**Kick-off: spine surgery robot on a cart**

We run navigated spine surgery as a service. Our technicians wheel the equipment into a client's theatre, set it up and maintain it themselves. We now want our own robot: a wheeled cart with a powered arm that holds a guide on the planned path of a pedicle screw. The surgeon works through the guide by hand. We will build 30 a year.

**Theatre.** Tables are 530 mm wide, and the patient's back lies 900 to 1,100 mm above the floor. The surgeon's place beside the wound must stay free. Without moving the cart, the guide must serve 300 mm of spine and lean 30° across it and 15° along it. It crosses those 300 mm within 5 s.

**Guide.** It carries 5 kg, instrument and resting hand together, and stays within 1 mm and 1° of the plan. A hand awl goes with it and must reach 80 mm below the guide. Our camera must see cart, guide and awl by its 11.5 mm snap-on reflecting balls. Guide and awl are steamed at 134 °C; the rest is draped or wiped. No cable may hang outside the arm.

**Moving.** With the arm folded and the guide off, the cart passes a door 900 mm wide and 2,000 mm high, is at most 1,200 mm long and weighs at most 300 kg. It must not tip with the arm stretched out, however the wheels point.

**Supply and safety.** 230 V, 1,000 W, to IEC 60601-1. The arm must not drop when power fails or someone hits the stop, and must stay usable for 10 minutes without mains. Finger gaps follow ISO 13854. The console's hand pendant, with a hollow round foot of 32 mm, needs a resting place.

**Making.** We assemble, wire and test in house, and have a small machine shop. Regular suppliers do castings, moulded and formed plastics, extrusions, sheet metal, printing, gears, rubber, springs, circuit boards and coatings.

## Design

**Where the cart stands, and how many axes that takes**

A guide needs three positions and two directions; turning about its own bore means nothing. So five axes are enough. I considered a bought six-axis arm on a fixed post. It could reach the field, but every step from one vertebra to the next would swing all its joints over the patient. I put one axis on a slide parallel to the spine instead. Shoulder and elbow then work in one plane across the patient, and a step along the spine moves only the slide, which lifts no weight.

The forearm points forward from the second link's end, past the front of the cart. With a level wrist the sleeve lies 48 to 448 mm ahead of the cart, so the cart stands beside the patient's legs and the surgeon keeps the place at the wound.

The body is 470 mm wide at table height. Half of that, half a table and 50 mm of air put the spine 235 + 265 + 50 = 550 mm from the cart's middle. The sleeve's lower end hangs 181 mm under the roll axis. At 1,100 mm height, with 30° and 15° of lean together, the roll axis must come 686 mm from the shoulder. Links of 420 and 320 mm stretch to 740 mm.

Leaning 15° either way along the spine shifts the sleeve's end by 2 × 133 × sin 15° = 69 mm. The slide's 400 mm stroke therefore leaves 331 mm of usable field.

**Joints that let the cables through**

A motor in line with each joint would block the cables' way, and a 400 W motor would add 130 mm behind the joint. Each motor therefore lies beside its axis and drives a hollow strain wave reducer by a toothed belt. Shoulder and elbow use size 32 at 160:1 behind a 2:1 belt. A housed unit of that size is 138 mm across, wider than my 120 mm link, so I take the bare component set and build it round a 60 × 90 × 13 crossed roller bearing. Roll and wrist are small enough for housed units of sizes 20 and 14.

With the guide rolled and bent outward, the payload sits 0.97 m from the shoulder: 5 × 9.81 × 0.97 = 48 Nm. With the arm's own weight I estimate 152 Nm, against a rated 178. At 3,000 rpm the 400 W motor gives 1.27 Nm, or 407 Nm after 320:1 before losses, so the reducer sets the limit. The elbow needs an estimated 61 of 140 Nm and the roll 15 of 45. The wrist is the tight one: 5 × 9.81 × 0.183 = 9 Nm from the payload alone, about 11 with the hand, against 12.

Every motor has a spring-applied brake. An absolute 19-bit encoder on each output reads the joint behind belt and reducer; at 740 mm one count is 2π × 740 / 524,288 = 0.009 mm.

One drive board sits near each motor. Only a 6 mm power lead and a 4 mm bus lead then pass shoulder and elbow, through 16 mm bores in tubes that keep them off the fast shafts.

**A slide under a wet deck**

Saline will run over the deck. Bellows over the slide would fold into pockets that nobody can wipe, and would take length from the stroke. I sink the slide under a trough instead. The pedestal's two 5 mm side plates run down through slots as legs, and silicone lips shut the 7.5 mm gaps. The bed below is closed under the slots and wider than the electrics' trays, so what gets through runs off beside them.

The shoulder's 152 Nm becomes 152 / 0.11 = 1.4 kN up one leg and down the other. The legs are free for only 22 mm between carriage and tower. Two size 25 rails with four blocks carry the carriage. A 20 × 10 ball screw turns at 600 rpm for 100 mm/s. Its motor is larger than a level slide needs, but it is the shoulder's motor, so one spare serves both. At the bumpers, 25 mm stays free for a finger at each end of the trough.

**Weight low, skin light**

The base is a 25 mm steel plate with transformer and battery on it. Four posts of 40 mm square tube carry flat beams, milled level after welding, and the ground slide bed. With the casters turned inward the wheels touch the floor 242 mm from the middle. The cart then resists tipping with 271 × 9.81 × 0.242 = 643 Nm, against the arm's 152.

At 30 a year I mill the links, tower and carriage from 6061. Screwed lids close the two main links to boxes, which are stiff in torsion. The forearm is bent, cranked and hollow, so I cast it in A356 and machine its seats; the motor and root seats stand proud as pads so that a cutter can face them from behind. The large skins are 3 mm ABS, thermoformed with 3° of draft. Most small covers are printed in PA12, which needs no tools. The front cover, trays and rear panel are bent or flat sheet.

**The sterile end**

A force sensor sits between wrist and clamp, so the surgeon can lead the arm by hand. The guide's 20 mm plug goes through a 1 mm ring that holds the drape. An eccentric on a lever draws it in, and a quarter turn frees it.

The sleeve is 316 stainless with a 14 mm bore, and the awl runs in it with 0.05 mm of play. Over 30 mm that allows 0.1° of tilt. Not being magnetic, the sleeve lets a sealed reed sensor in the guide feel the hardened awl. The sensor's lead is potted, so steam finds no cavity along it. The awl's marker cross swivels, to keep facing the camera.

**Power, stop and rescue**

Mains passes an isolating transformer and a battery back-up, then a 600 W supply for the drives and a 200 W one for logic. The stop opens force-guided relays; torque goes off and all five brakes fall in. If the controller dies, the arm stays up. The guide comes off by its lever, and the arm is pushed away on the slide or rolled away with the cart.

**Building and servicing it**

Frame, electrics and slide come first, then the skin, then the arm link by link: hub screws and the encoder of the joint below, then the next joint's reducer, motor, belt and board. For a new belt the joint's leads are unplugged, and the encoder and its bridge come off under the link's cover; the reducer stays in. The front panel and top rails pull off ball studs, and four screws free the rear panel. The pendant rests in a dish on the rear deck.

**Check against the brief**

- Table, height and lean: met, 686 of 740 mm used. Spine length: met, 331 mm.
- Crossing time: met, 3 s at full speed plus ramps.
- Payload: met by rating at shoulder, elbow and roll with the load at the sleeve. Not shown at the wrist: with the load on the awl's handle and 15° of lean, 5 × 9.81 × (0.151 × cos 15° + 0.196 × sin 15°) = 9.6 Nm, or about 11.6 of 12 with the end effector's own weight. That weight must be worked out, and a stronger reducer chosen if the sum passes 12. The link weights are estimates, so the torques are to be measured.
- 1 mm and 1°: to be tested on a loaded arm. The awl's play in the sleeve takes 0.05 × 110 / 30 = 0.18 mm at its tip; bending of links and reducers is the open question, to be worked out at full reach before release.
- Awl: met, 95 mm below the guide. Camera: cart, guide and awl have four balls each; the lines of sight are to be tested.
- Steam and wiping: materials chosen for it; the potted guide is to be cycled at 134 °C.
- Cables: met, all run inside.
- Door: met. The cart is 648 mm wide, or about 785 with the caster pedals turned out, and 1,569 high folded. Length: met, 1,072 mm. Mass: met, 266 kg calculated.
- Tipping: met sideways, by a factor of four on a level floor. Forward, with the slide at its front end and the front wheels turned back, the sum is still to be done.
- 1,000 W: the supplies deliver 800 W at most; the input is to be measured. IEC 60601-1: to be tested.
- No drop: missed when a belt tears. Every axis has a brake, but in the arm it acts through the joint's belt, and a torn one would let the arm fall; holding is to be tested under load. Each arm joint also needs a spring-applied brake on its reducer's input shaft; its size, and the depth and weight it adds, are to be worked out.
- Ten minutes without mains: the back-up is set to 15; to be tested with aged batteries.
- Finger gaps: met at the slide's ends, 25 mm, at the shoulder, 25 mm, and at the elbow, 27 mm. The shoulder axis lies 85 mm above the pedestal's motor housing, and the elbow motor's housing ends 85 mm from that axis. The upper link's end and the tower are both 60 mm in radius, which leaves 85 − 60 = 25 mm at each. With the axis 15 mm lower, the belt would be shorter, but the link would swing 10 mm above the pedestal's housing; with the elbow motor's housing 13 mm nearer, it would pass 12 mm above the tower. The controller stops the elbow at 134°, where the roll drive's cover on the middle link is still 170 × sin 134° − 52 × cos 46° − 59 = 27 mm from the upper link's flank; at 140° they would be only some 5° from meeting. The roll axis still comes within 303 mm of the shoulder, and the nearest work lies at 442. Folded, the middle link's end reaches 320 × sin 134° + 52 = 282 mm from the cart's middle, inside the skirt's 324. Missed between arm and deck: at 90° of shoulder and 134° of elbow the roll axis would sink to 1,091 − 320 × cos 44° = 861 mm, and the link's end into the deck's ledge at 854. The controller needs a combined limit that keeps 25 mm there; the wrist's gaps have yet to be worked out. Pendant: met for the 32 mm foot, in a dish 38 mm wide; its bore must pass the dish's 14 mm boss and is to be measured.

Two weak spots remain. With a dead controller nobody can lower the arm, because I would rather it never sank on a patient. This stays open: the buyer hasn't yet said whether lever, slide and casters are rescue enough; if not, the brakes need a hand release. And the size 32 wells are milled, not bored, so their caps must be skimmed to fit one by one.

The model below has brakes on the motors only. I won't release it for building until the input brakes are drawn in.

design.py (build123d, millimetres) builds the pieces and their assembly, and ends with product, the parts list, where each made piece names the folder of its shop programs. Its other words: bodies: what moves as one, the first standing still; joins: how the copies of a body hold; joints: a tree, each at 0 in the pose drawn; after: joints that move first; holds_by: the pair that keeps a setting, or hand, or load; stops: copies that meet at the end of a range; couples: gears, screws, belts and cables; rolls: how it runs on the floor; springs: their two ends; cables: drawn only; order: each copy with the way it comes from, and how far; show: about six seconds of the product at work; comes_out: pulls right out; along: threaded on before the wire is fixed; bends: pressed aside as the other moves; yearly: how many are made in a year; spec: the ratings, loads, sizes and flows of such a product; turn: leaves its place by turning; drives: what moves each axis; tools: tool points with their payload; unit: two parts of one bought reducer or screw; tolerances: datums, sizes and fits that matter, by piece. Part 1 of 6:

FILE: design.py
"""Spine surgery robot: a cart with a slide and a four-joint arm that holds a guide sleeve."""

import math
from functools import cache
from types import SimpleNamespace as Sizes

from build123d import *


CUT, KEEP = Mode.SUBTRACT, Mode.INTERSECT
X, Y, Z = Vector(1, 0, 0), Vector(0, 1, 0), Vector(0, 0, 1)
PITCH = {2.5: 0.45, 3: 0.5, 4: 0.7, 5: 0.8, 6: 1, 8: 1.25, 12: 1.75}  # ISO metric coarse
CLEARANCE = {2.5: 2.9, 3: 3.4, 4: 4.5, 5: 5.5, 6: 6.6, 8: 9, 12: 13.5}
HEAD = {2.5: 4.5, 3: 5.5, 4: 7, 5: 8.5, 6: 10, 8: 13, 12: 18}  # ISO 4762
COUNTERBORE = {3: 6.2, 4: 8, 5: 10, 6: 11}
LEAD_IN, SLIP, PRESS = 0.5, 0.03, 0.03  # chamfer of seats; play of a pilot and grip of a press fit between ground faces, on the diameter
JOURNAL, FLAT = 0.01, 0.4  # a k5 bearing journal over its nominal size; depth of the flat under a set screw
KEYS = {14: (5, 3, 10), 25: (3, 1.2, 8)}  # DIN 6885 keys by shaft: width, depth of the seat, length; the seat in the hollow shaft is a low one
O_RING, O_RING_GROOVE = 2, (2.8, 1.5)
REGISTER = 0.02  # play of an input cap's rim in its link's well, H7/h6; the size 32 wells are milled, not bored, so their caps are skimmed to suit
BRIDGE_LEG, BRIDGE_TURN, BRIDGE_LIP, BRIDGE_SUNK = 9, 105, 1, 2  # an encoder bridge's leg: its width and where it begins, from the belt; the lip over its bearing; depth of its screws' seats
BRIDGE_NIP = 0.03  # a bridge's bearing is bonded to the tube this far proud, with its play taken up, so that the lip preloads it with some 50 N
ENCODER_HEAD, ENCODER_RING, ENCODER_GAP = 3, 2, 0.3  # heights of head and ring, and the air between them
# Set screws and all screws of the arm and the slide go in with medium thread locker.


def facing(way, *points):
    """Places whose z points that way."""
    return [Plane(p, z_dir=way).location for p in points]


def circle_of(count, diameter, z, first=0):
    return [Rot(0, 0, first + 360 * k / count) * Pos(diameter / 2, 0, z) for k in range(count)]


def both(*points):
    """Each point and its twin across the middle plane."""
    return [(x, side * y, z) for x, y, z in points for side in (-1, 1)]


def screws(d, length, grip, at, kind="ISO4762"):
    """A set of screws: grip is what they pass before their thread, at their heads' seats."""
    return Sizes(d=d, length=length, grip=grip, at=at, kind=kind)


def some(s, first, last):
    return screws(s.d, s.length, s.grip, s.at[first:last], s.kind)


def moved(frame, s):
    return screws(s.d, s.length, s.grip, [frame * at for at in s.at], s.kind)


# ---------------------------------------------------------------- axes and pose
DECK, PEDESTAL_X, PEDESTAL_Z, SHOULDER_RISE = 901, 458, 1076, 15  # the shoulder axis lies so far over the pedestal's zero that the upper link clears the motor housing by a finger's 25
UPPER_LENGTH, MIDDLE_LENGTH, FORE_LENGTH, SLEEVE_REACH = 420, 320, 306, 151
SHOULDER_ANGLE, ELBOW_ANGLE, ROLL_ANGLE, WRIST_ANGLE = 28, 104, -157, 0
SLIDE_RANGE, SHOULDER_LIMIT, ELBOW_LIMIT, ROLL_LIMIT, WRIST_LIMIT = (-367, 33), 90, 134, 200, 90  # the controller's limits; at 145 the roll drive's cover would meet the upper link, and 134 leaves a finger's 25
# At the slide's bumpers the pedestal still leaves a finger's 25 (ISO 13854) to the trough's end wall and to the marker bracket.
FORE_STRAIGHT, FORE_BEND_R, FORE_DROOP = 60, 260, 9
FORE_KNEE = FORE_STRAIGHT + FORE_BEND_R * math.tan(math.radians(FORE_DROOP / 2))
FLANGE_Z, FOOT_Z = -14, -103  # clamp axis and top of the guide's foot, from the wrist axis

PEDESTAL = Pos(PEDESTAL_X, 0, PEDESTAL_Z)
UPPER = PEDESTAL * Pos(112, 0, SHOULDER_RISE) * Rot(SHOULDER_ANGLE, 0, 0)
MIDDLE = UPPER * Pos(-108, 0, UPPER_LENGTH) * Rot(ELBOW_ANGLE, 0, 0)
FORE = MIDDLE * Pos(-9, 0, MIDDLE_LENGTH) * Rot(ROLL_ANGLE, 0, 0)
DROOP = Pos(-FORE_KNEE, 0, 0) * Rot(0, -FORE_DROOP, 0)  # the forearm's outer part, in the forearm
HAND = FORE * DROOP * Pos(-FORE_LENGTH, 0, 0) * Rot(0, FORE_DROOP + WRIST_ANGLE, 0)
CLAMP = Plane((0, 0, FLANGE_Z), x_dir=Z, z_dir=-X).location  # in the hand: z forward, x up
SLEEVE = Pos(-SLEEVE_REACH, 0, FOOT_Z)  # in the hand


# ---------------------------------------------------------------- joint drives
def gear_size(wall=0, stack=0, **sizes):
    """A cup-type strain wave reducer with its hollow input. z = 0 is the flange's seat; the output is below, the pulley above.
    wall is what the flange's bolts pass of the link, and stack what the hub's screws pass of the reducer."""
    g = Sizes(wall=wall, **sizes)
    g.bore, g.outside, g.width = g.bearing
    g.ring_top = g.front_z + g.width + 2
    g.cap_top = g.flange_height + g.width + 3
    g.pulley_z = g.cap_top + 1
    g.pulley_top = g.pulley_z + g.belt + 2.5
    g.pulley_middle = (g.pulley_z + g.pulley_top) / 2
    g.well = g.flange + 0.4
    g.bridge_z = g.pulley_top + 1
    g.encoder_z = g.bridge_z + g.end_bearing[2]
    g.tube_end = g.encoder_z + BRIDGE_LIP + 0.5 + ENCODER_RING
    g.encoder_d = g.end_bearing[0] + 14
    g.seal_circle = g.bolt_circle - 11
    g.bolts = screws(*g.bolt, g.flange_height + 5 + wall, circle_of(g.bolt_count, g.bolt_circle, g.flange_height + 5, 180 / g.bolt_count))
    g.hub_screws = screws(*g.hub_screw, g.hub_grip + stack, [at * Rot(180, 0, 0) for at in circle_of(g.hub_count, g.hub_circle, g.output_z - g.hub_grip, 180 / g.hub_count)])
    into_cap = lambda length, z, turn: screws(3, length, z - g.cap_top, [Rot(0, 0, a) * Pos(g.leg_r, 0, z) for a in (turn, -turn)])
    g.bridge_screws, g.head_screws = into_cap(g.head_screw - 5, g.encoder_z - BRIDGE_SUNK, 125), into_cap(g.head_screw, g.encoder_z + ENCODER_HEAD, 155)
    return g


# A housed unit of size 32 is 138 across and wider than the links. Shoulder and elbow take the bare component set instead, and a crossed roller bearing of their own.
CUP_BOSS, CUP_FLOOR, SPLINE_PILOT = (52, 26), (-28, -25), 3  # the set's catalogue sizes
ROLLER, ROLLER_Z, ROLLER_SHOULDERS, CASE_LENGTH = (60, 90), (-44, -31), (67, 84), 22  # crossed roller bearing 60 x 90 x 13
ROLLER_SHIM, ROLLER_NIP = 0.3, 0.03  # each ring and its stack are measured, and get the shim that nips the ring by this much when the faces that carry the torque are shut
ROLLER_CLAMP_Z = ROLLER_Z[1] + ROLLER_SHIM - ROLLER_NIP
RING_PLAY = 0.2  # between a hub's pilot and the front input bearing's outer ring, so that the hub's face seats
SIZE_32 = gear_size(size=32, ratio=160, flange=110, flange_height=14, nose=ROLLER[1], cup=81, wall=41, output_z=ROLLER_Z[0], front_z=-10, pilot=ROLLER[0], spigot=4, bolt=(5, 70), bolt_count=12, bolt_circle=100,
                    hub_screw=(8, 55), hub_count=8, hub_circle=40, hub_grip=28, stack=CUP_FLOOR[1] - ROLLER_Z[0], dowel=5, dowel_length=24, dowels=circle_of(2, 42, ROLLER_Z[0] + 4),
                    bearing=(25, 37, 7), code=6805, shaft_bore=21, tube=(20, 16), tube_grip=28, end_bearing=(20, 27, 4), end_code=6704, teeth=64, belt=10, web=(12, 18), leg_r=38, head_screw=30,
                    grams={"circular spline": 470, "flexspline": 120, "wave generator": 300})
SIZE_20 = gear_size(size=20, ratio=100, flange=93, flange_height=14, nose=72, cup=51, ring=58, output_z=-24, front_z=-20, pilot=32, spigot=4, bolt=(4, 25), bolt_count=8, bolt_circle=82,
                    hub_screw=(5, 70), hub_count=6, hub_circle=45, hub_grip=63, dowel=4, dowel_length=8, dowels=circle_of(1, 45, -24),
                    bearing=(20, 32, 7), code=6804, shaft_bore=17, tube=(16, 13), tube_grip=54, end_bearing=(15, 21, 4), end_code=6702, teeth=48, belt=10, web=(12, 17), leg_r=31, head_screw=30,
                    grams={"circular spline": 490, "bearing case": 215, "output ring": 185, "flexspline": 36, "wave generator": 90})
SIZE_14 = gear_size(size=14, ratio=100, flange=73, flange_height=10, nose=56, cup=36, ring=40, output_z=-17, front_z=-14, pilot=21, spigot=3, bolt=(3, 20), bolt_count=6, bolt_circle=65,
                    hub_screw=(3, 10), hub_count=6, hub_circle=31, hub_grip=3, dowel=3, dowel_length=6, dowels=circle_of(1, 31, -17),
                    bearing=(12, 21, 5), code=6801, shaft_bore=9.6, tube=(9, 7.4), tube_grip=3, end_bearing=(9, 14, 4.5), end_code=679, teeth=30, belt=7, web=(6, 13), leg_r=22, head_screw=25,
                    grams={"circular spline": 235, "bearing case": 128, "output ring": 72, "flexspline": 17, "wave generator": 28})

# Servo motors with brake and encoder; the flange faces have the usual 60 and 40 frame sizes
MOTOR_400 = Sizes(watts=400, frame=60, pilot=50, circle=70, screw=5, length=130, shaft=14, shaft_length=30, teeth=32, grams=(1050, 350, 330, 70))
MOTOR_200 = Sizes(watts=200, frame=60, pilot=50, circle=70, screw=5, length=110, shaft=14, shaft_length=30, teeth=32, grams=(750, 250, 330, 70))
MOTOR_100 = Sizes(watts=100, frame=60, pilot=50, circle=70, screw=4, length=72, shaft=8, shaft_length=27, teeth=24, grams=(430, 130, 200, 40))
MOTOR_50 = Sizes(watts=50, frame=40, pilot=30, circle=46, screw=3, length=80, shaft=8, shaft_length=22, teeth=20, grams=(260, 70, 140, 30))
BELT_PITCH, BELT_BACK, TENSION = 3, 1.2, 3  # HTD 3M; TENSION is the motor's travel in its slots


def joint(name, gear, motor, link, seat, centres, on, moves):
    """seat: the reducer's place in its link, with the motor at centres along its x."""
    web = gear.web[1] - gear.web[0]
    motor_at = Pos(centres, 0, gear.web[0])
    fixing = screws(motor.screw, {3: 12, 4: 12, 5: 16}[motor.screw], web, [motor_at * at for at in circle_of(4, motor.circle, web, 45)])
    return Sizes(name=name, gear=gear, motor=motor, seat=seat, at=link * seat, centres=centres, motor_at=motor_at, motor_screws=fixing, on=on, moves=moves)


SHOULDER = joint("shoulder", SIZE_32, MOTOR_400, PEDESTAL, Plane((68, 0, SHOULDER_RISE), x_dir=-Z, z_dir=-X).location, 122 + SHOULDER_RISE, "carriage", "upper link")
ELBOW = joint("elbow", SIZE_32, MOTOR_200, UPPER, Plane((SIZE_32.wall, 0, UPPER_LENGTH), x_dir=-Z, z_dir=X).location, 275, "upper link", "middle link")
ROLL = joint("forearm roll", SIZE_20, MOTOR_100, MIDDLE, Plane((64, 0, MIDDLE_LENGTH), x_dir=-Z, z_dir=X).location, 115, "middle link", "forearm")
WRIST = joint("wrist", SIZE_14, MOTOR_50, FORE, DROOP * Plane((-FORE_LENGTH, 72, 0), x_dir=X, z_dir=Y).location, 225, "forearm", "hand")
JOINTS = (SHOULDER, ELBOW, ROLL, WRIST)

DRIVE_BOARD, WRIST_BOARD, SAFETY_BOARD, BOARD_THICK, BOARD_EDGE, BOARD_SPACER = (84, 60), (96, 56), (160, 110), 1.6, 5, 5
STANDOFF_FLATS, STANDOFF_STUD, STANDOFF_THREAD = 5.5, 5, 4
DRIVE_PLUGS = {"power in": (-24, 23), "power out": (-9, 23), "brake": (4, 24), "motor": (21, 21), "bus in": (-24, -25), "bus out": (-11, -25), "motor encoder": (2, -25), "joint encoder": (14, -25), "extra": (-37, -11)}
# The wrist's plugs enter from the side: x, y, and the way that the mouth faces. Mated, the tallest stands 11 high, under 13.4 of headroom.
WRIST_PLUGS = {"bus in": (44, 13, 0), "power in": (40, 1, 0), "motor": (40, -12, 0), "motor encoder": (27, 20.5, 0), "button": (27, -22.5, 0), "bus out": (-43.5, -12, 180), "hand": (-43.5, 0, 180), "joint encoder": (-43.5, 12, 180)}
SAFETY_PLUGS = {"supply": (-60, -47), "computer": (-72, -20), "logic": (-73, 2), "stop": (-60, 47), "pedal": (-42, 47), "buttons": (-24, 47), "contactor": (-6, 47),
                "fan": (20, -47), "48 V": (58, -44), "slide power": (69, 8), "arm power": (56, 46)}


def board_holes(size):
    return [(sx * (size[0] / 2 - BOARD_EDGE), sy * (size[1] / 2 - BOARD_EDGE)) for sx in (-1, 1) for sy in (-1, 1)]


def board_studs(at, size=DRIVE_BOARD, high=BOARD_SPACER):
    """The threaded ends of a board's standoffs."""
    return screws(3, STANDOFF_STUD, 0, [at * Pos(x, y, -high) for x, y in board_holes(size)])


def board_screws(at, size=DRIVE_BOARD, length=5, kind="ISO7380"):
    return screws(3, length, BOARD_THICK, [at * Pos(x, y, BOARD_THICK) for x, y in board_holes(size)], kind)


CLIP, CLIP_TAB, CLIP_BORE = 12, 2, 7  # a clip's height and the offset of its screw


def clips(out, tab, *points):
    """Cable clips on a face that looks that way, each with its screw toward tab, and their twins across the middle plane."""
    twin = lambda v, side: Vector(v.X, side * v.Y, v.Z)
    return [Plane(twin(Vector(p), side), x_dir=twin(tab, side).cross(twin(out, side)), z_dir=twin(out, side)).location for p in points for side in (-1, 1)]


def clip_screws(places, length=8):
    return screws(4, length, CLIP_TAB, [at * Pos(0, CLIP, CLIP_TAB) for at in places])


def on_flanks(y, *points):
    """Places on both side faces, from x and z."""
    return [at for side in (-1, 1) for at in facing(Y * side, *[(x, side * y, z) for x, z in points])]


# ---------------------------------------------------------------- pedestal: x from the tower's face, z from SHOULDER_RISE under the shoulder axis
TOWER_R, TOWER_LENGTH, PEDESTAL_FOOT = 60, 109, -192
TOWER_CHIN = (-135, 34)  # height at which the face turns under, and how far it runs back
HOUSING_END, HOUSING_TOP, HOUSING_R, HOUSING_WEB, REAR_CAP, HOUSING_BLEND = 223, -70, 52, (195, 201), 39, 6
HOUSING_START = TOWER_LENGTH + HOUSING_BLEND  # the blend is part of the tower
ROOM_HALF, ROOM_FLOOR, ROOM_TOP, ROOM_R = 50, -165, -75, 42  # the motor's room
SIDE_PLATE, SIDE_PLATE_TOP, SIDE_PLATE_THICK, SIDE_PLATE_R = (52, 212), -116, 5, 8  # the side plates run on down through the trough's floor, as the carriage's legs
LEG_X, LEG_Y, LEG_FOOT, LEG_PLOUGH, LEG_ROWS = sum(SIDE_PLATE) / 2, TOWER_R - SIDE_PLATE_THICK, -234, (-192, -212, 18), (-186, -224)
LEG_GROOVE = (20, 3.5, -152, 14)  # for a flat lead: width, depth, upper end, and the height of its notch
LEG_COVER, LEG_CLEAR = (26, 0.5, -170), 0.5  # the groove's flush cover: width, thickness and upper end; the foot stands clear of the carriage
LEG_SCREW_X, LEG_SLOT_X, LEG_DOWEL, DOWEL_TRAVEL = ((30, 60), (22, 52)), (45, 37), 5, 2  # upper and lower row, to each side of the leg's middle
TOWER_WAYS, TOWER_WAY_D, TOWER_CLIPS = ((-41.5, -126), (41.5, -126)), 17, clips(-X, -Y, (SHOULDER.seat.position.X - SIZE_32.web[1], 42, -72))
COVER, COVER_WALL, LID, DISH = 8, 2.5, 2, (0.58, 0.8)  # DISH: the half-round hollow in a cover's round end, as a share of its radius, and its depth
DEEP_BEVEL, FLAT_BEVEL = 6, 4  # the facet round a deep rear cover, and round the flat one
PEDESTAL_BOARD = Plane((HOUSING_WEB[1] + BOARD_SPACER, 0, -136), x_dir=-Y, z_dir=X).location
LEG_SCREWS = [screws(5, 16, SIDE_PLATE_THICK, on_flanks(TOWER_R, *[(LEG_X + k * x, z) for k in (-1, 1) for x in row]), "ISO10642") for z, row in zip(LEG_ROWS, LEG_SCREW_X)]  # into the pedestal, and into the carriage
LEG_SLOTS = [[(LEG_X + k * x, z) for k in (-1, 1)] for z, x in zip(LEG_ROWS, LEG_SLOT_X)]
LEG_DOWELS = [on_flanks(LEG_Y, *LEG_SLOTS[0][:1]), on_flanks(LEG_Y, *LEG_SLOTS[1])]  # a side has one in the tower and two in the carriage; in their level slots they fix heights only
HOUSING_BOLTS = screws(6, 65, 54, facing(X, *both((HOUSING_START + 54, 25, -180))))
SIDE_PLATE_SCREWS = screws(3, 10, SIDE_PLATE_THICK, on_flanks(TOWER_R, *[(LEG_X + x, -148) for x in (-30, 30)]), "ISO10642")
TOWER_COVER_SCREWS = screws(3, 8, 2.5, facing(-X, *both((-2.5, 54, -33), (-2.5, 54, -112))))
REAR_CAP_SCREWS = screws(3, 35, 29, facing(X, *both((HOUSING_END + 29, 53, -114), (HOUSING_END + 29, 53, -162))))

# ---------------------------------------------------------------- upper link: x from its front face, z from the shoulder axis
UPPER_R, UPPER_THICK, UPPER_ROOM_R, UPPER_WEB = (60, 58), 105, (56.5, 55.5), (53, 59)
UPPER_WAYS, UPPER_WAY_D, UPPER_CLIPS = ((-36, 205), (36, 205)), 22, clips(X, -Y, (UPPER_WEB[1], 34, 88), (UPPER_WEB[1], 38, 288))  # outside the belt's loop
UPPER_LID_END = 345
SHOULDER_COLLAR, COLLAR_RUN_OUT = (116, 8), 3.5  # the face is cut back round the collar, and rises again at that angle beside the elbow motor's housing
UPPER_LID_SCREWS = screws(4, 10, LID, facing(X, *both(*[(UPPER_THICK + LID, y, z) for y, z in ((36, -37), (51, 58), (51, 138), (50.5, 250), (50, 325))])), "ISO7380")
BULGE_Z, BULGE_R, BULGE_WALL, BULGE_OUT, BULGE_TOP, BULGE_EDGE_R, BULGE_COVER = 140, 55, 4, 105, (190, 220), 22, 6  # its round end passes the tower with a finger's 25
UPPER_BOARD = Plane((UPPER_WEB[0] - BOARD_SPACER, 0, 305), x_dir=Z, z_dir=-X).location
BULGE_COLUMNS = ((45, 123), (47, 165))
BULGE_SCREWS = screws(4, 40, 32, facing(X, *both(*[(32, y, z) for y, z in BULGE_COLUMNS])))
UPPER_COVER_SCREWS = screws(3, 8, 2.5, facing(X, *both((UPPER_THICK + 2.5, 54, 22), (UPPER_THICK + 2.5, 53, 391))))
UPPER_FRONT_SCREWS = screws(3, 8, 2.5, facing(-X, *both((-2.5, 50, 238), (-2.5, 50, 362))))
BULGE_COVER_SCREWS = screws(3, 8, 2.5, facing(-X, *both((-BULGE_OUT - 2.5, *BULGE_COLUMNS[0]))))

# ---------------------------------------------------------------- middle link: x from its front face, z from the elbow axis
MIDDLE_R, MIDDLE_WALL, MIDDLE_THICK, MIDDLE_COVER = 52, 3.5, 71, 7
MIDDLE_STEP_Z, MIDDLE_STEP, MIDDLE_WEB, MIDDLE_RING, MIDDLE_HUB = 170, 88, (76, 81), (50, 82), (ROLLER_SHOULDERS[0] / 2, 105)
ROLL_HOUSING_Z, ROLL_HOUSING_X, ROLL_HOUSING_R, ROLL_COVER, ROLL_HUB, ROLL_SEAL = 245, 27, 4, 40, (56, 49), (70, 8)
MIDDLE_BOARD = Plane((MIDDLE_THICK - 5 - BOARD_SPACER, 0, 105), x_dir=Z, z_dir=-X).location
MIDDLE_BOARD_SCREWS, BOARD_BOSS = board_screws(MIDDLE_BOARD, length=6, kind="ISO4762"), 6.5  # the bosses stay inside the 8 that the board keeps free of copper
MIDDLE_COVER_SCREWS = screws(3, 8, 2.5, facing(-X, *both((-2.5, 46, 22), (-2.5, 46, 208))))
MIDDLE_LID_SCREWS = screws(4, 10, LID, facing(-X, *both(*[(-LID, y, z) for y, z in ((31, -31), (44, 50), (44, 105), (44, 160), (43, 230))])), "ISO7380")
MIDDLE_WAYS, MIDDLE_WAY_D, MIDDLE_NECK = ((-39, 184), (39, 184)), 14, (37, 199)
MIDDLE_CLIPS = clips(-X, Y, (MIDDLE_THICK - 5, 8, 39)) + clips(X, -Y, (MIDDLE_WEB[1], 36, 252))
ROLL_COVER_SCREWS = screws(3, 35, 30, facing(X, *both((MIDDLE_STEP + 30, 46, 205), (MIDDLE_STEP + 30, 46, 296))))  # any nearer the axis, a boss would bar the reducer's way in
ROLL_HOUSING_SCREWS = screws(4, 35, 28, [Plane((ROLL_HOUSING_X - 28, 0, MIDDLE_LENGTH), x_dir=Z, z_dir=-X).location * at for at in circle_of(4, 82, 0, 45)])

# ---------------------------------------------------------------- forearm: x from its root along the roll axis
FORE_R, FORE_WALL, FORE_DRAFT, FORE_ROOT = 45, 4.5, 2, 12
FORE_INNER, FORE_WEB, FORE_OUTER, FORE_COVER = 80, 85, 114, 6  # the side plate's faces along y
CRANK_X, WRIST_BOSS = -12, (80, 64)
FORE_PAD, MOTOR_PAD_D, ROOT_PAD_D = 2, 52, 54.5  # machined seats inside the casting, under the wrist's motor and the root's screws
SEAM = ((-17, -55), (-142, FORE_INNER))  # where the white motor cover meets the metal, along the drooping line
FORE_NOSE, FORE_NOSE_EDGE = (-108, -153), 2  # that cover's face slants at 45: where it crosses the middle, and where it ends
BELT_ROOM_R, BELT_ROOM_END, FORE_BOARD_SPACER = 37, -50, 13
FORE_BOARD = DROOP * Plane((-198, FORE_WEB + 5 + FORE_BOARD_SPACER, 0), x_dir=X, z_dir=Y).location
FORE_MIDDLE_Y, FORE_VENT_X, FORE_VENT_D, FORE_BUTTON_X, FORE_BUTTON_D = 99.5, -150, 2, -72, 12
FORE_COVER_SCREWS = screws(3, 8, 2.5, [DROOP * at for at in facing(Y, *[(x, FORE_OUTER + 2.5, z) for x in (-92, -130, -180, -225, -275) for z in (-35, 35)])])
FORE_WAY, FORE_WAY_D, GLAND_HEIGHT = (-111, 22), 18, 15  # on both sides of the belt
FORE_WAYS = [DROOP * at for at in facing(Y, *[(FORE_WAY[0], FORE_WEB, side * FORE_WAY[1]) for side in (-1, 1)])]
FORE_NOSE_SCREWS = screws(3, 35, 30, [DROOP * at for at in facing(-Y, *[(x, y - 30, z) for x, y in ((-87, 24), (-147, FORE_INNER)) for z in (-35, 35)])])  # into two bosses, and into the side plate

# ---------------------------------------------------------------- end effector: from the wrist axis, x rearward
CASE_X, CASE_Y, CASE_HALF, CASE_R, CASE_WALL = (-68, 66), (38, 77), 49, 24, 2.5
CASE_MOUTH = WRIST_BOSS[0] + 5  # the case turns round the forearm's boss, which stays as cast
CASE_FRONT, CASE_FACE, CASE_RAISED, CASE_NOSE_R, CASE_SCOOP = -47, 21, (59, 42, 18), 40, (-9, 17)
OUTPUT_Y, ADAPTER_Y, SENSOR_Y, SENSOR_PLATE_Y, SENSOR_D, SENSOR_CIRCLES = 55, 48, 33, 25, 52, (44, 24)
CLAMP_PLATE, CLAMP_D, CLAMP_FACE, DRAPE, HEAD_BACK, HEAD_FRONT, HEAD_D = (36, 44), 50, 63, 1, 70, 86, 60  # forward of the wrist axis
PLUG_D, PLUG_LENGTH, PLUG_NECK, PLUG_RAMP, LOCK_D, LOCK_END_D, LOCK_AT, LOCK_HALF = 20, 15, 15.6, 30, 6, 5, (-11, 56), 18  # the removable half's projection and the lever shaft
CAM_D, CAM_THROW, CAM_HALF, CAM_FLAT, RUN = 5.4, 0.25, 8, 0.6, 0.05  # the shaft's locking lobe, and the play of ground running fits
LOCK_TILT, LOCK_WELL, LEVER_RANGE = 25, 12.5, (-60, 90)  # the shaft dips toward its knob; the lever is drawn locked, and has 60 more to take up play, a thin drape adapter and wear
STOP_PIN_D, STOP_PIN_REACH, STOP_POCKET = 2, 5, 3  # the lever's stop pin, and the depth of the sector that it runs in
KNOB_D, KNOB_WAIST, KNOB_COLLARS, KNOB_FLATS = 11, 8, ((LOCK_HALF, 20), (29, 34), (40, 43)), 4.6  # along the shaft
LEVER_THICK, LEVER_WIDTH, LEVER_LINE = 3, 4, ((0, 0), (-13, 2), (-13, -14), (-10, -36))  # the arm's middle line: down from the knob, and back beside the case
CONTACT_X, CONTACT_D, CLAMP_PINS, CLAMP_PIN_D, CLOCKING_DEPTH = -20, 6, ((12, 13), (12, -13)), 5, 6  # both pins locate the guide's head; the first also clocks the guide, in a slot of the fixed clamp
PLUG_PLAY, PIN_PLAY = 0.03, 0.01  # H7/f6, and H7 on a dowel
CLAMP_BLOCK = (35, 8.5, 49, 62)  # its top, half width, rear and front, in the clamp
CLAMP_BLOCK_SCREWS = screws(3, 10, 6.5, facing(X, *both((CLAMP_BLOCK[0] - 4, 4, 58))))
BAR_HALF, TONGUE, FOOT_HEIGHT, FOOT_X, BAR_HEEL, BAR_NECK = 13, (-90, -76), 30, (-161, -123), -124, (-46, -56)
SLEEVE_D, SLEEVE_BORE, SLEEVE_COLLAR = 19, 14, (25, 1.5)
GUIDE_MARKERS = ((32, 38), (35, -26), (-17, 40), (-17, -39))  # up, across
MARKER_D, MARKER_HEIGHT = 11.5, 11
LASER_D, LASER_LENGTH, LASER_AT, AWL_DEPTH = 8, 22, (-30, 15, -41), 125


def laser_at(mouth):
    """A line laser points at the awl's tip, and its fan lies in a plane through the sleeve's axis: the two lines cross on that axis at every depth."""
    back = (Vector(mouth) - (SLEEVE * Pos(0, 0, -AWL_DEPTH)).position).normalized()
    return Plane(mouth, x_dir=Z - back * back.Z, z_dir=back).location


LASERS = [laser_at(mouth) for mouth in both(LASER_AT)]
SENSOR_AT = Plane((0, SENSOR_Y, 0), x_dir=X, z_dir=-Y).location
SENSOR_SCREWS = screws(3, 16, 11, [SENSOR_AT * at for at in circle_of(4, SENSOR_CIRCLES[0], -4, 45)])
SENSOR_PLATE_SCREWS = screws(3, 10, 4.5, [SENSOR_AT * at for at in circle_of(4, SENSOR_CIRCLES[1], 4.5, 45)])
CLAMP_PLATE_SCREWS = screws(4, 16, 8, facing(Y, *[(-40, SENSOR_Y, z) for z in (-30, 2)]))
CLAMP_PLATE_DOWELS = facing(Y, *[(-40, SENSOR_PLATE_Y, z) for z in (-22.5, -5.5)])
SENSOR_DOWELS = [[SENSOR_AT * at for at in circle_of(2, d, z)] for d, z in zip(SENSOR_CIRCLES, (SENSOR_Y - ADAPTER_Y, 0))]  # in the adapter, and in the plate
CLAMP_SCREWS = screws(4, 12, 3.5, [CLAMP * at * Rot(180, 0, 0) for turn in (0, 180 - LOCK_TILT, 270) for at in circle_of(1, 36, CLAMP_PLATE[1] - 3.5, turn)])  # clear of the lever's shaft
LASER_BRACKET_SCREWS = screws(3, 10, 4, facing(X, *both((-CLAMP_PLATE[0] + 4, 9, 0))))
CASE_COLUMNS, CASE_LUG, CASE_BLEND = ((-24, -26), (46, 29), (54, 50)), 5, 1.5  # the first two screws pass lugs of the hand's frame; the last shuts the rear corner
CASE_SCREWS = screws(3, 30, 25, facing(-Z, *[(x, y, FLANGE_Z - 20) for x, y in CASE_COLUMNS]))
GUIDE_SCREW = screws(5, 25, 17, facing(X, (TONGUE[1] + 17, 0, FLANGE_Z)))
BAR_SLOPE = math.degrees(math.atan2(BAR_NECK[1] - FOOT_Z + FOOT_HEIGHT, TONGUE[1] - BAR_HEEL))
BAR_BACK = Pos(BAR_HEEL, 0, FOOT_Z - FOOT_HEIGHT) * Rot(0, -BAR_SLOPE, 0) * Rot(180, 0, 0)  # the bar's underside: x up along it, z out
BAR_RECESS, BAR_PIN_HOLE = (11, 29, 9, 2.5), (6.5, 6.5)  # in the underside: from, to, half width and depth; the small hole under it
LEAD_LINE, LEAD_GROOVE, LEAD_HOLE = ((-127, FOOT_Z - 22), (-83, -51), (-83, FLANGE_Z + CONTACT_X)), (6, 4), 5  # the detector's lead in the far flank
DETECTOR_LENGTH = 10

# ---------------------------------------------------------------- instrument: from the top of the sleeve
SHAFT_D, SHAFT_Z, CANNULA_Z, COUPLING_Z, HANDLE_Z = 10, (10, 258), (-AWL_DEPTH, 34), (225, 278), 299
STEM_D, STEM_TOP, HANDLE_CORE, HANDLE_NECK_D = 14, HANDLE_Z + 8.5, (10, 95), 25  # the coupling's end in the handle, and the pin through it that is the handle's core
CORE_AT = Plane((-HANDLE_CORE[1] / 2, 0, HANDLE_Z), z_dir=X).location
BARREL_Z, BARREL_D, BARREL_CAP, BARREL_NECK = (163, 209), 23, 10, (18, 4)  # the swivel barrel: length of its caps; diameter and width of the necks between them and its middle
BARREL_NECKS = (BARREL_Z[0] + BARREL_CAP, BARREL_Z[1] - BARREL_CAP - BARREL_NECK[1])
BARREL_RECESS, SWIVEL_WASHER = (13, BARREL_Z[1] - 2), 0.5  # in its top, for the spring washer and its ring
JAW_HALF, JAW_Y, JAW_R, JAW_TOOTH_Y = 6, (-22, -12), 4, -7.5  # the tracker's clamp: its back and face, and the tips of the teeth that sit in the necks
ARM_HALF, ARM_HEIGHT, ARM_ROOT_Y, ARM_TOE = 7, 15, -17, (7, 4.5)
SHANK_D, BALL_D, BALL_Z, NOSE_D, DRIVE_PIN_D = 8, 3, 234, 12, 3  # the quick-release shank and the coupling's nose
COLLAR_D, COLLAR_Z, COLLAR_FLANGE, COLLAR_LIFT, COLLAR_POCKET, COLLAR_SEAT = 19, (225, 257), (27, 248), 4, (15, 239), (16, 228)
BALL_NECK, BALL_NECK_D, COLLAR_RIBS = (BALL_Z - 1.4, BALL_Z + 1.8), NOSE_D - 2 * BALL_D - 0.1, [COLLAR_Z[0] + 5 + 4.5 * k for k in range(4)]
COUPLING_RING, COUPLING_WAIST = (33, 270, 274), 26  # the wide ring under the handle, and the diameter above and below it
COLLAR_SPRING = Sizes(outer=14.6, wire=1, coils=4, free=22, fitted=13)
RINGS = {SHANK_D: Sizes(groove=7.6, outside=11, thick=0.8, top=BARREL_RECESS[1] + SWIVEL_WASHER + 0.8), NOSE_D: Sizes(groove=11.5, outside=15.6, thick=1, top=COLLAR_SEAT[1])}  # retaining rings, in DIN 471 grooves
BALLS = [Pos(side * (NOSE_D - BALL_D) / 2, 0, BALL_Z) for side in (-1, 1)]
DRIVE_PIN = Plane((0, 0, SHAFT_Z[1] - 3), z_dir=X).location
HANDLE_SIZE, CROSS_Y, CROSS_THICK, CROSS_HUB_Z, CROSS_DISC, CROSS_PIN = (106, 26, 18), -52, 3, sum(BARREL_Z) / 2, 28, (0, -8)
CROSS_MARKERS = ((-37, 54), (31, 73), (-16, -46), (32, -42))
CROSS_AT = Plane((0, CROSS_Y, CROSS_HUB_Z), x_dir=X, z_dir=-Y).location
CROSS_SCREW = screws(5, 50, CROSS_THICK - CROSS_Y - BARREL_D / 2, [CROSS_AT * Pos(0, 0, CROSS_THICK)], "ISO7380")  # through cross, arm and clamp into the barrel

# ---------------------------------------------------------------- cart: x from the front, z from the floor
CART_HALF, SKIRT_Z, SKIRT_EDGE_Z, SKIRT_WAIST, FORMED, DRAFT = 324, (145, 215), 192, 250, 3, 3
SKIRT_PLAN = ((4, 200), (95, CART_HALF), (250, CART_HALF), (335, SKIRT_WAIST), (595, SKIRT_WAIST), (670, CART_HALF), (835, CART_HALF), (886, 215))
BASE_Z, CASTER_X, CASTER_Y, WHEEL_D, WHEEL_Y, CASTER_TRAIL = (160, 185), (195, 762), 272, 125, (14, 36), 30
TUBE, TUBE_WALL, POST_X, POST_Y, BEAM_Z, BEAM_THICK = 40, 5, (140, 780), 128, 720, 20.5  # frame; the beams are milled level after welding
BED_X, BED_HALF, BED_Z = (50, 868), 148, (BEAM_Z + BEAM_THICK, 760)  # a 20 plate, ground on both faces
BED_THICK, BED_WAYS, BED_WAY_D, BED_COLLAR = BED_Z[1] - BED_Z[0], ((85, -70), (815, -60), (815, 60)), 26, 8
BODY_HALF, BODY_REAR, BODY_R, PANEL_FRONT, PANEL_TOP, PANEL_R, PANEL_IN, PANEL_EDGE_R = 235, 872, 75, 83, 844, 140, 150, 11
LEDGE_Z, LEDGE_Y, LIP_Z, RIDGE, KNEE_Y, SHEET = 854, 222, 846, (112, 895), 137, 1.5
COVE_R, COVE_LEAN, RIDGE_R, LIP_R, SURROUND_SEAM = 24, 8.5, 6, 4.5, 30  # the black surround: its wall leans in from the cove; its front seam is so far round the corner
CORNER_AT, DECK_X, PLATEAU_END = (PANEL_FRONT + PANEL_R, PANEL_TOP - PANEL_R), 725, 857
FRONT_X, BED_NOSE = 10, (100, 120)  # the bed's front corners are cut back, inside the surround
NOSE_X, NOSE_R, RIM_HALF, RIM_END, TROUGH_HALF, TROUGH_END, TROUGH_Z, SLOT_HALF, SLOT_END = 117, 116, 109, 794, (75, 64), (782, 779), 872, 61.5, 742
FRONT_PANEL_Z, STRIP, STRIP_X, SLOT_LIP = 330, (LEG_Y - 1, 3), (90, 764), (8, 0.8)  # 7.5 is left beside the strip, too narrow for a finger; a lip shuts it
TRAY_Z, TRAY_THICK, TRAY_FLANGE, TRAY_SHIM = (360, 480, 610), 4, 28, 1
BRACKET_X, BRACKET_Y, BRACKET_Z, BRACKET_THICK = (240, 802), (110, 148, 212), 838, 5
HANDLE_BAR, HANDLE_Y, HANDLE_FOOT, HANDLE_SLOPE, HANDLE_REACH, HANDLE_R = (25, 28, 8), 202, 768, 27, 325, 75
HANDLE_AT = Pos(HANDLE_FOOT, 0, LEDGE_Z) * Rot(0, -HANDLE_SLOPE, 0)
HANDLE_BLOCK, HANDLE_NECK = (738, 802, 13), (744, 797, 9)  # the foot under each end of the handle, and its neck through the deck
STOP_AT, BUTTON_Y, BUTTON_X, HOLDER_AT = (821, -86), (-28, 3, 34), 823, (819, 82)
STOP_HOLE, BUTTON_HOLE = 22.5, 16.2  # IEC 60947-5-1 panel holes
SEAT_Z, SEAT_THICK = RIDGE[1] - 0.3, FORMED - 0.3  # the buttons and the holder stand on routed seats
SOCKET_PLATE, FAN_Z, FAN = (122, 616, 692), 532, (92, 25, 82.5)
POST_TOP = TROUGH_Z - FORMED
MARKER_BRACKET = ((56, POST_TOP), (79, POST_TOP), (79, 892), (57, 917, 8), (56, 943), (48, 945), (14, 911), (21, 904), (38, 904, 8), (56, 886, 8))
MARKER_AT = Pos(31, 0, 928) * Rot(0, -45, 0)
CART_MARKERS, MARKER_PLATE = ((-21, -90), (-21, 90), (99, -115), (104, 118)), 3

# slide
RAIL_Y, RAIL_X, RAIL_PITCH, RAIL, BLOCK, BLOCK_HOLES, BLOCK_X = 85, (100, 760), 60, (23, 22), (84, 48, 40), 35, (542, 634)  # size 25 rail
CARRIAGE_X, CARRIAGE_HALF, CARRIAGE_Z, CHANNEL, RIB = (498, 678), 109, (800, PEDESTAL_Z + LEG_FOOT), (38, 826), (20, 862)
CHAIN_D, CHAIN_R, CHAIN_X, CHAIN_BEND = 10, 30, (365, 532), 313  # a cable chain on each side: its fixed end, its end on the carriage, and the front of its loop
CHAIN_FIXED, BRACKET_CLIPS = (clips(Z, Y, (x, CARRIAGE_HALF + 7, BED_Z[1] + BRACKET_THICK)) for x in (CHAIN_X[0], sum(BRACKET_X) - CHAIN_X[0]))
CHAIN_MOVING = clips(Y, -Z, (CHAIN_X[1], CARRIAGE_HALF, BED_Z[1] + BRACKET_THICK + CLIP / 2 + 2 * CHAIN_R))
SCREW_Z, SCREW_LEAD, NUT_BLOCK, MOTOR_X, THRUST_X, END_X, PORTAL_X = 792, 10, 20, 190, (260, 296), (753, 779), (56, 126)
SUPPORT = (15, 32, 9)  # bearings 7002 and 6002
SCREW_AXIS = Plane((0, 0, SCREW_Z), x_dir=Z, z_dir=X).location
SWITCH_X, SWITCH_Y, SWITCH_SETTING = (130, 712), -53, 3  # the switches trip 1 past the slide's range, and slots let them be set
BUMPER_D, BUMPER_Y, BUMPER_LENGTHS = 10, 29, (13, 20)  # front and rear; the nut block meets them 2 past the range

CASTERS = [Pos(x, side * CASTER_Y, 0) for x in CASTER_X for side in (-1, 1)]
CASTER_BOLTS = screws(12, 45, 25, [at * Pos(0, 0, BASE_Z[1]) for at in CASTERS])
LUGS = both((300, 205, SKIRT_Z[1]), (680, 205, SKIRT_Z[1]))
LUG_THICK, LUG_NUT = 2, (8.7, 11, 4)  # a clinch nut M6: hole, head and height
SKIRT_SCREWS = screws(6, 65, SKIRT_Z[1] + LUG_THICK - BASE_Z[0], facing(-Z, *[(x, y, BASE_Z[0]) for x, y, _ in LUGS]))
BED_SCREWS = screws(8, 35, BED_THICK, facing(Z, *both((170, POST_Y, BED_Z[1]))))
BRACKET_SCREWS = screws(8, 35, BED_THICK + BRACKET_THICK, facing(Z, *both(*[(x, POST_Y, BED_Z[1] + BRACKET_THICK) for x in (280, 521, 762)])))
POST_GAP = POST_Y - TUBE / 2
TRAY_HALF = POST_GAP - TRAY_SHIM
TRAY_X = (FRONT_X + SHEET, BODY_REAR - 2)
TRAY_SCREWS = screws(5, 50, TUBE + TRAY_SHIM, on_flanks(POST_Y + TUBE / 2, *[(x, z - 19) for x in POST_X for z in TRAY_Z]))
FRONT_SCREWS = screws(4, 8, SHEET, facing(-X, *both(*[(FRONT_X, 70, z - 19) for z in TRAY_Z[1:]])), "ISO7380")  # behind the front panel
BALL_STUDS, STUD_HOLE = facing(-X, *both((FRONT_X, 70, 400), (FRONT_X, 70, 680))), 10  # the front panel pulls off
REAR_SCREWS = screws(4, 8, 2, facing(X, *both((BODY_REAR, 135, 800), (BODY_REAR, 70, TRAY_Z[0] - 19))), "ISO7380")
REAR_BRACKET_SCREWS = screws(5, 12, BRACKET_THICK, facing(Z, *both((846, 90, BED_Z[1] + BRACKET_THICK))))
SOCKET_PLATE_STUDS = facing(-X, *both(*[(BODY_REAR, SOCKET_PLATE[0] + 7, z) for z in (SOCKET_PLATE[1] + 8, SOCKET_PLATE[2] - 8)]))  # pressed in flush
FAN_SCREWS = screws(4, 10, 2, facing(X, *both(*[(BODY_REAR, FAN[2] / 2, FAN_Z + k * FAN[2] / 2) for k in (-1, 1)])), "ISO7380")
RAIL_STUDS = facing(Z, *both(*[(x, y, BRACKET_Z) for x, y in ((341, 202), (521, 172), (701, 202))]))  # the top rails pull off
HANDLE_SCREWS = screws(6, 30, LEDGE_Z - BRACKET_Z + BRACKET_THICK, facing(-Z, *both(*[(x, HANDLE_Y, BRACKET_Z - BRACKET_THICK) for x in (774, 790)])))
CORNER_SCREWS = screws(4, 25, BED_THICK, facing(-Z, *both((64, 119, BED_Z[0]), (88, 119, BED_Z[0]))))
HOLDER_SCREW = screws(4, 10, SEAT_THICK, facing(-Z, (*HOLDER_AT, RIDGE[1] - FORMED)))
RAIL_SCREWS = screws(6, 30, BED_THICK, facing(-Z, *both(*[(x, RAIL_Y, BED_Z[0]) for x in range(RAIL_X[0] + 30, RAIL_X[1], RAIL_PITCH)])))
BLOCK_SCREWS = screws(6, 35, 28, facing(Z, *both(*[(x + a * BLOCK_HOLES / 2, RAIL_Y + b * BLOCK_HOLES / 2, CARRIAGE_Z[0] + 28) for x in BLOCK_X for a in (-1, 1) for b in (-1, 1)])))
MOUNT_X = (MOTOR_X + 8, THRUST_X[1] - 10, sum(END_X) / 2)
MOUNT_SCREWS = [screws(6, 30, BED_THICK, facing(-Z, *both((x, y, BED_Z[0])))) for x, y in zip(MOUNT_X, (6, 27, 36))]
MOUNT_DOWELS = [facing(-Z, *both((x, y, BED_Z[1]))) for x, y in zip(MOUNT_X, (16, 12, 20))]
RAIL_PINS = [Pos(x, RAIL[0] / 2 + 3 - RAIL_Y, BED_Z[1]) for x in range(RAIL_X[0] + 60, RAIL_X[1], 180)]  # the near rail is pushed against these; the carriage sets the far one parallel
PORTAL_SCREWS = screws(5, 30, BED_THICK, facing(-Z, *both((70, 39, BED_Z[0]), (112, 39, BED_Z[0]))))
SLIDE_MOTOR_SCREWS = screws(5, 20, 10, [SCREW_AXIS * at for at in circle_of(4, MOTOR_400.circle, MOTOR_X + 10, 45)])
THRUST_SCREWS = screws(4, 12, 5, [SCREW_AXIS * at * Rot(180, 0, 0) for at in circle_of(4, 44, THRUST_X[0] - 5, 45)])
COUPLING_SCREWS = screws(4, 6, 0, facing(X, (13 - FLAT, 0, 214), (12 - FLAT, 0, 234)), "ISO4026")
GUARD_X, GUARD_R, GUARD_FOOT = (207, 250), 21, (35, 4)
GUARD_SCREWS = screws(4, 10, GUARD_FOOT[1], facing(Z, *both((sum(GUARD_X) / 2, 28, BED_Z[1] + GUARD_FOOT[1]))))
NUT_BLOCK_SCREWS = screws(6, 30, NUT_BLOCK, facing(X, *both((CARRIAGE_X[1] + NUT_BLOCK, 48, 820), (CARRIAGE_X[1] + NUT_BLOCK, 22, 834))))
NUT_SCREWS = screws(6, 20, 10, [SCREW_AXIS * Rot(0, 0, a) * Pos(23.5, 0, CARRIAGE_X[1] + NUT_BLOCK + 10) for a in (-45, 45, 135, 225)])
STRIP_SCREWS = screws(3, 12, STRIP[1] + FORMED, facing(Z, *both(*[(x, y, TROUGH_Z + STRIP[1]) for x, row in ((96, (8, 24, 40)), (122, (34,)), (758, (12, 34))) for y in row])), "ISO7380")
MARKER_BRACKET_SCREWS = screws(5, 20, 11, facing(Z, *both((72.5, 16, TROUGH_Z + 8))))
MARKER_DOWELS = facing(Z, *both((68, 30, POST_TOP)))
MARKER_PLATE_SCREWS = screws(4, 10, MARKER_PLATE, [MARKER_AT * Pos(4, y, MARKER_PLATE) for y in (-18, 18)], "ISO7380")
SWITCH_SCREWS = screws(3, 12, 5, facing(Z, *[(x + k * 15, SWITCH_Y, BED_Z[1] + 5) for x in SWITCH_X for k in (-1, 1)]))
BUMPERS = facing(X, *both((THRUST_X[1], BUMPER_Y, SCREW_Z))) + facing(-X, *both((END_X[0], BUMPER_Y, SCREW_Z)))

# electrical units: length, width, height; place
UNITS = {"Battery": ((230, 150, 130), (590, 0, BASE_Z[1])), "Drive supply": ((218, 105, 64), (275, 0, TRAY_Z[0])), "Logic supply": ((199, 98, 38), (520, 0, TRAY_Z[0])),
         "Contactor": ((60, 90, 70), (700, 0, TRAY_Z[0])), "Shunt regulator": ((70, 90, 30), (806, 0, TRAY_Z[0])), "Computer": ((220, 140, 60), (520, 0, TRAY_Z[1]))}
TRANSFORMER_X, TRANSFORMER = 330, (200, 90)
UNIT_SCREWS = screws(4, 8, 2, facing(Z, *both(*[(x + k * (size[0] / 2 + 8), 30, z + 2) for size, (x, _, z) in UNITS.values() for k in (-1, 1)])))
TRANSFORMER_BOLT = screws(8, 100, TRANSFORMER[1] - 4, facing(Z, (TRANSFORMER_X, 0, BASE_Z[1] + TRANSFORMER[1] - 4)))
SLIDE_BOARD_AT, SAFETY_BOARD_AT = Pos(220, 0, TRAY_Z[1] + BOARD_SPACER), Pos(745, 0, TRAY_Z[1] + BOARD_SPACER)
WINDOW_Y, WINDOW_D = 85, 24
TRAY_WINDOWS = [(x, side * WINDOW_Y) for x in (220, 440, 700) for side in (-1, 1)]
EARTH_SCREWS = screws(4, 8, 1, facing(Z, (720, 100, BASE_Z[1] + 1), (750, 60, BASE_Z[1] + 1), (600, 85, TRAY_Z[0] + 1), (822, 20, BED_Z[1] + 1)))  # the mains' earth, the star point, the supplies' tray, the slide

EARTH_STUDS = [Plane((x, y, z), x_dir=Z, z_dir=inward).location for x, y, z, inward in ((FRONT_X, 0, 420, X), (BODY_REAR, 100, 300, -X))]  # on bare metal, in the front cover and the rear panel
SOCKETS = {"Mains inlet": (-70, 28, 48), "Network socket": (0, 24, 24), "Pedal socket": (45, 16, 16), "Earth stud": (90, 8, 8)}  # y, and the body's width and height
SOCKET_Z = (SOCKET_PLATE[1] + SOCKET_PLATE[2]) / 2
INLET_SCREWS = screws(3, 8, 5, facing(X, *[(BODY_REAR + 1, SOCKETS["Mains inlet"][0] + y, SOCKET_Z) for y in (-18, 18)]), "ISO7380")


# ================================================================ sketches and features
def outline(*corners):
    """A polygon; a corner's third number is its radius."""
    area = sum(a[0] * b[1] - a[1] * b[0] for a, b in zip(corners, corners[1:] + corners[:1]))
    with BuildSketch() as s:
        Polygon(*[c[:2] for c in (corners if area > 0 else corners[::-1])], align=None)
        for c in corners:
            if len(c) > 2 and c[2] > 0:
                fillet(s.vertices().sort_by_distance((*c[:2], 0))[0], c[2])
    return s.sketch


def rect(u0, u1, v0, v1, r=0):
    return outline((u0, v0, r), (u1, v0, r), (u1, v1, r), (u0, v1, r))


def disc(d, *centres):
    with BuildSketch() as s:
        with Locations(*(centres or [(0, 0)])):
            Circle(d / 2)
    return s.sketch


def slot(wide, travel, *centres, turn=0):
    with BuildSketch() as s:
        with Locations(*centres):
            SlotOverall(wide + travel, wide, rotation=turn)
    return s.sketch


def link_outline(r0, r1, v1, v0=0):
    """Two round ends on the second axis, and their tangents."""
    lean = (r0 - r1) / (v1 - v0)
    wide = math.sqrt(1 - lean * lean)
    a, b = (r0 * wide, v0 + r0 * lean), (r1 * wide, v1 + r1 * lean)
    with BuildSketch() as s:
        with BuildLine():
            Line(a, b)
            ThreePointArc(b, (0, v1 + r1), (-b[0], b[1]))
            Line((-b[0], b[1]), (-a[0], a[1]))
            ThreePointArc((-a[0], a[1]), (0, v0 - r0), a)
        make_face()
    return s.sketch


def arch(half, centre, end, r=0):
    """One round end about centre, and a square one at end."""
    top = centre + math.copysign(half, centre - end)
    with BuildSketch() as s:
        with BuildLine():
            Polyline((half, centre), (half, end), (-half, end), (-half, centre))
            ThreePointArc((-half, centre), (0, top), (half, centre))
        make_face()
        if r:
            fillet([v for v in s.vertices() if abs(v.Y - end) < 0.01], r)
    return s.sketch


def room(sketch, bosses, boss_d, corner):
    """A pocket that leaves screw bosses on its walls, with the cutter's radius beside them."""
    with BuildSketch() as s:
        add(sketch)
        with Locations(*bosses):
            Circle(boss_d / 2, mode=CUT)
        fillet([v for v in s.vertices() if any(abs(math.dist((v.X, v.Y), b) - boss_d / 2) < 0.01 for b in bosses) and sketch.wire().distance_to(v) < 0.01], corner)
    return s.sketch


def folded(line, thickness, *radii):
    """The section of bent sheet: the metal lies left of the line, and the radii are the inside ones."""
    ways = [(Vector(b) - Vector(a)).normalized() for a, b in zip(line, line[1:])]
    left = [Vector(-w.Y, w.X) for w in ways]
    near, far = [line[0]], [tuple(Vector(line[0]) + left[0] * thickness)[:2]]
    for k, r in enumerate(radii):
        turns_left = ways[k].cross(ways[k + 1]).Z > 0
        mitre = (left[k] + left[k + 1]) / (1 + left[k].dot(left[k + 1]))
        near.append((*line[k + 1], r + thickness * turns_left))
        far.append((*tuple(Vector(line[k + 1]) + mitre * thickness)[:2], r + thickness * (not turns_left)))
    return outline(*near, line[-1], tuple(Vector(line[-1]) + left[-1] * thickness)[:2], *far[::-1])


def along_x(sketch, x0, x1, mode=Mode.ADD):
    """Extrudes a sketch of (y, z)."""
    extrude(Plane.YZ.offset(x0) * sketch, x1 - x0, dir=X, mode=mode)


def along_y(sketch, y0, y1, mode=Mode.ADD, at=Pos()):
    """Extrudes a sketch of (x, z)."""
    extrude(at * (Plane.XZ.offset(-y0) * sketch), y1 - y0, dir=Y, mode=mode)


def along_z(sketch, z0, z1, mode=Mode.ADD, at=Pos()):
    extrude(at * Pos(0, 0, z0) * sketch, z1 - z0, dir=Plane(at).z_dir, mode=mode)


def block(x0, x1, y0, y1, z0, z1, mode=Mode.ADD):
    with Locations(((x0 + x1) / 2, (y0 + y1) / 2, (z0 + z1) / 2)):
        Box(abs(x1 - x0), abs(y1 - y0), abs(z1 - z0), mode=mode)


def rounds(d, z0, z1, at=(Pos(),), mode=Mode.ADD):
    with Locations(*[place * Pos(0, 0, (z0 + z1) / 2) for place in at]):
        Cylinder(d / 2, abs(z1 - z0), mode=mode)


def turned(*profile, at=Pos(), mode=Mode.ADD):
    """Revolves a profile of (diameter, z) about the z of at."""
    revolve(at * (Plane.XZ * outline(*[(p[0] / 2, *p[1:]) for p in profile])), Axis(at.position, Plane(at).z_dir), mode=mode)


def seat(d, mouth, floor, at=Pos()):
    """A bore with a lead-in at its mouth."""
    lead = math.copysign(LEAD_IN, floor - mouth)
    turned((0, mouth), (d + 2 * LEAD_IN, mouth), (d, mouth + lead), (d, floor), (0, floor), at=at, mode=CUT)


def spigot(d, root, tip, at=Pos(), play=SLIP):
    lead = math.copysign(LEAD_IN, root - tip)
    turned((0, root), (d - play, root), (d - play, tip + lead), (d - play - 2 * LEAD_IN, tip), (0, tip), at=at)


def clear(s, sunk=0):
    """Clearance holes for a set of screws, counterbored so far above their seats."""
    rounds(CLEARANCE[s.d], 0, -s.grip - 0.01, s.at, CUT)
    if s.kind == "ISO10642":
        with Locations(*s.at):
            Cone(CLEARANCE[s.d] / 2, 1.12 * s.d, 1.12 * s.d - CLEARANCE[s.d] / 2, align=(Align.CENTER, Align.CENTER, Align.MAX), mode=CUT)
    if sunk:
        rounds(COUNTERBORE[s.d], 0, sunk, s.at, CUT)


def tap(s, through=0):
    """Tapped holes for a set of screws: blind, or through a wall of that thickness."""
    if through:
        return rounds(s.d, -s.grip, -s.grip - through, s.at, CUT)
    pitch = PITCH[s.d]
    end = math.ceil(s.length + 1.5 * pitch)
    rounds(s.d, -s.grip, -end, s.at, CUT)
    rounds(round(s.d - pitch + 0.001, 1), -end, -end - 2 * pitch, s.at, CUT)


def spots(s, axes="YZ"):
    return [tuple(getattr(at.position, a) for a in axes) for at in s.at]


def edges_at(part, axis, end):
    """The outer edges of the face at one end of a part."""
    return part.faces().filter_by(axis).sort_by(axis)[end].outer_wire().edges()


def output_of(j, frame):
    """A joint's reducer frame, in the link that it turns."""
    return frame.inverse() * j.at


def reducer_seat(j, depth=0):
    """The pilot's bore centres a reducer, and the well its input cap: they are finished in one set-up. Also its bolt holes, and the motor's slots in the web."""
    g, m = j.gear, j.motor
    rounds(g.well, 0, g.web[1], [j.seat], CUT)
    seat(g.nose, 0, -(g.wall or 8), j.seat)
    if g.wall:
        clear(moved(j.seat, g.bolts))
    else:
        tap(moved(j.seat, g.bolts), through=8 if depth <= 8 else 0)
    if depth > 8:
        rounds(g.nose + 2, -8, -depth, [j.seat], CUT)
    with BuildSketch(mode=Mode.PRIVATE) as slots:
        with Locations((j.centres, 0)):
            SlotOverall(m.pilot + 0.2 + TENSION, m.pilot + 0.2)
        with Locations(*spots(j.motor_screws, "XY")):
            SlotOverall(CLEARANCE[m.screw] + TENSION, CLEARANCE[m.screw])
    along_z(slots.sketch, *g.web, CUT, j.seat)


def output_hub(g, at, screws_too=True):
    """What a link needs on a reducer's output: pilot, dowel holes, screw holes and the cable tube's seat."""
    tip = g.output_z + g.spigot
    spigot(g.pilot, g.output_z, tip - RING_PLAY * (tip == g.front_z), at)
    if tip == g.front_z:  # the pilot's rim takes the input shaft's thrust from the outer ring, and stands clear of all that turns
        rounds(g.outside - 4, tip - 1, tip, [at], CUT)
    seat(g.tube[0], g.output_z - g.tube_grip, tip, at)
    rounds(g.dowel, 0, -g.hub_grip - g.spigot if g is SIZE_32 else -g.dowel - 1, [at * place for place in g.dowels], CUT)
    if screws_too:
        clear(moved(at, g.hub_screws))


def key_outline(shaft, middle):
    """A key seen from the side of its shaft."""
    wide, _, length = KEYS[shaft]
    return link_outline(wide / 2, wide / 2, middle + (length - wide) / 2, middle - (length - wide) / 2)


def key_seat(shaft, middle):
    along_y(key_outline(shaft, middle), -shaft, KEYS[shaft][1] - shaft / 2, CUT)


def dish(r, centre, face, way):
    """The shallow half-round hollow in the round end of a cover that faces forward; way is up or down."""
    along_x(arch(DISH[0] * r, centre + way * 0.5, centre), face - 1, face + DISH[1], CUT)


def tube(d, bore, z0, z1):
    with BuildPart() as p:
        rounds(d, z0, z1)
        if bore:
            rounds(bore, z0, z1, mode=CUT)
    return p.part


# ================================================================ joint drives
def o_ring_groove(g):
    return disc(g.seal_circle + O_RING_GROOVE[0]) - disc(g.seal_circle - O_RING_GROOVE[0])


def o_ring(size):
    """Drawn free; the circular spline squeezes it by a quarter."""
    with BuildPart() as p:
        Torus(GEARS[size].seal_circle / 2, O_RING / 2)
    return p.part


@cache
def input_cap(size):
    """Its rim centres it in the link's well; nothing of it enters the circular spline's teeth."""
    g = GEARS[size]
    f, rim, boss = g.flange_height, g.well - REGISTER, g.bolt_circle - HEAD[g.bolts.d] - 2
    with BuildPart() as p:
        turned((g.outside - 3, f), (rim - 2 * LEAD_IN, f), (rim, f + LEAD_IN), (rim, f + 5), (boss, f + 5), (boss, g.cap_top), (g.outside - 3, g.cap_top))
        seat(g.outside, f, f + 1.2 + g.width)  # this bearing takes the shaft's thrust toward the pulley, and the front one that toward the output
        along_z(o_ring_groove(g), f, f + O_RING_GROOVE[1], CUT)
        clear(g.bolts)
        for s in (g.bridge_screws, g.head_screws):
            tap(s, through=g.cap_top - f)
    return p.part


def shaft_seats(g):
    """(diameter, from, to) for the front bearing, the wave generator, the rear bearing and the pulley."""
    start, f = g.front_z, g.flange_height
    return (g.bore + JOURNAL, start + 0.3, start + g.width), (g.bore + 5 + PRESS, 0.5, f - 4), (g.bore + JOURNAL, f + 1, f + 2 + g.width), (g.bore - JOURNAL, f + 2 + g.width, g.pulley_top - 0.3)
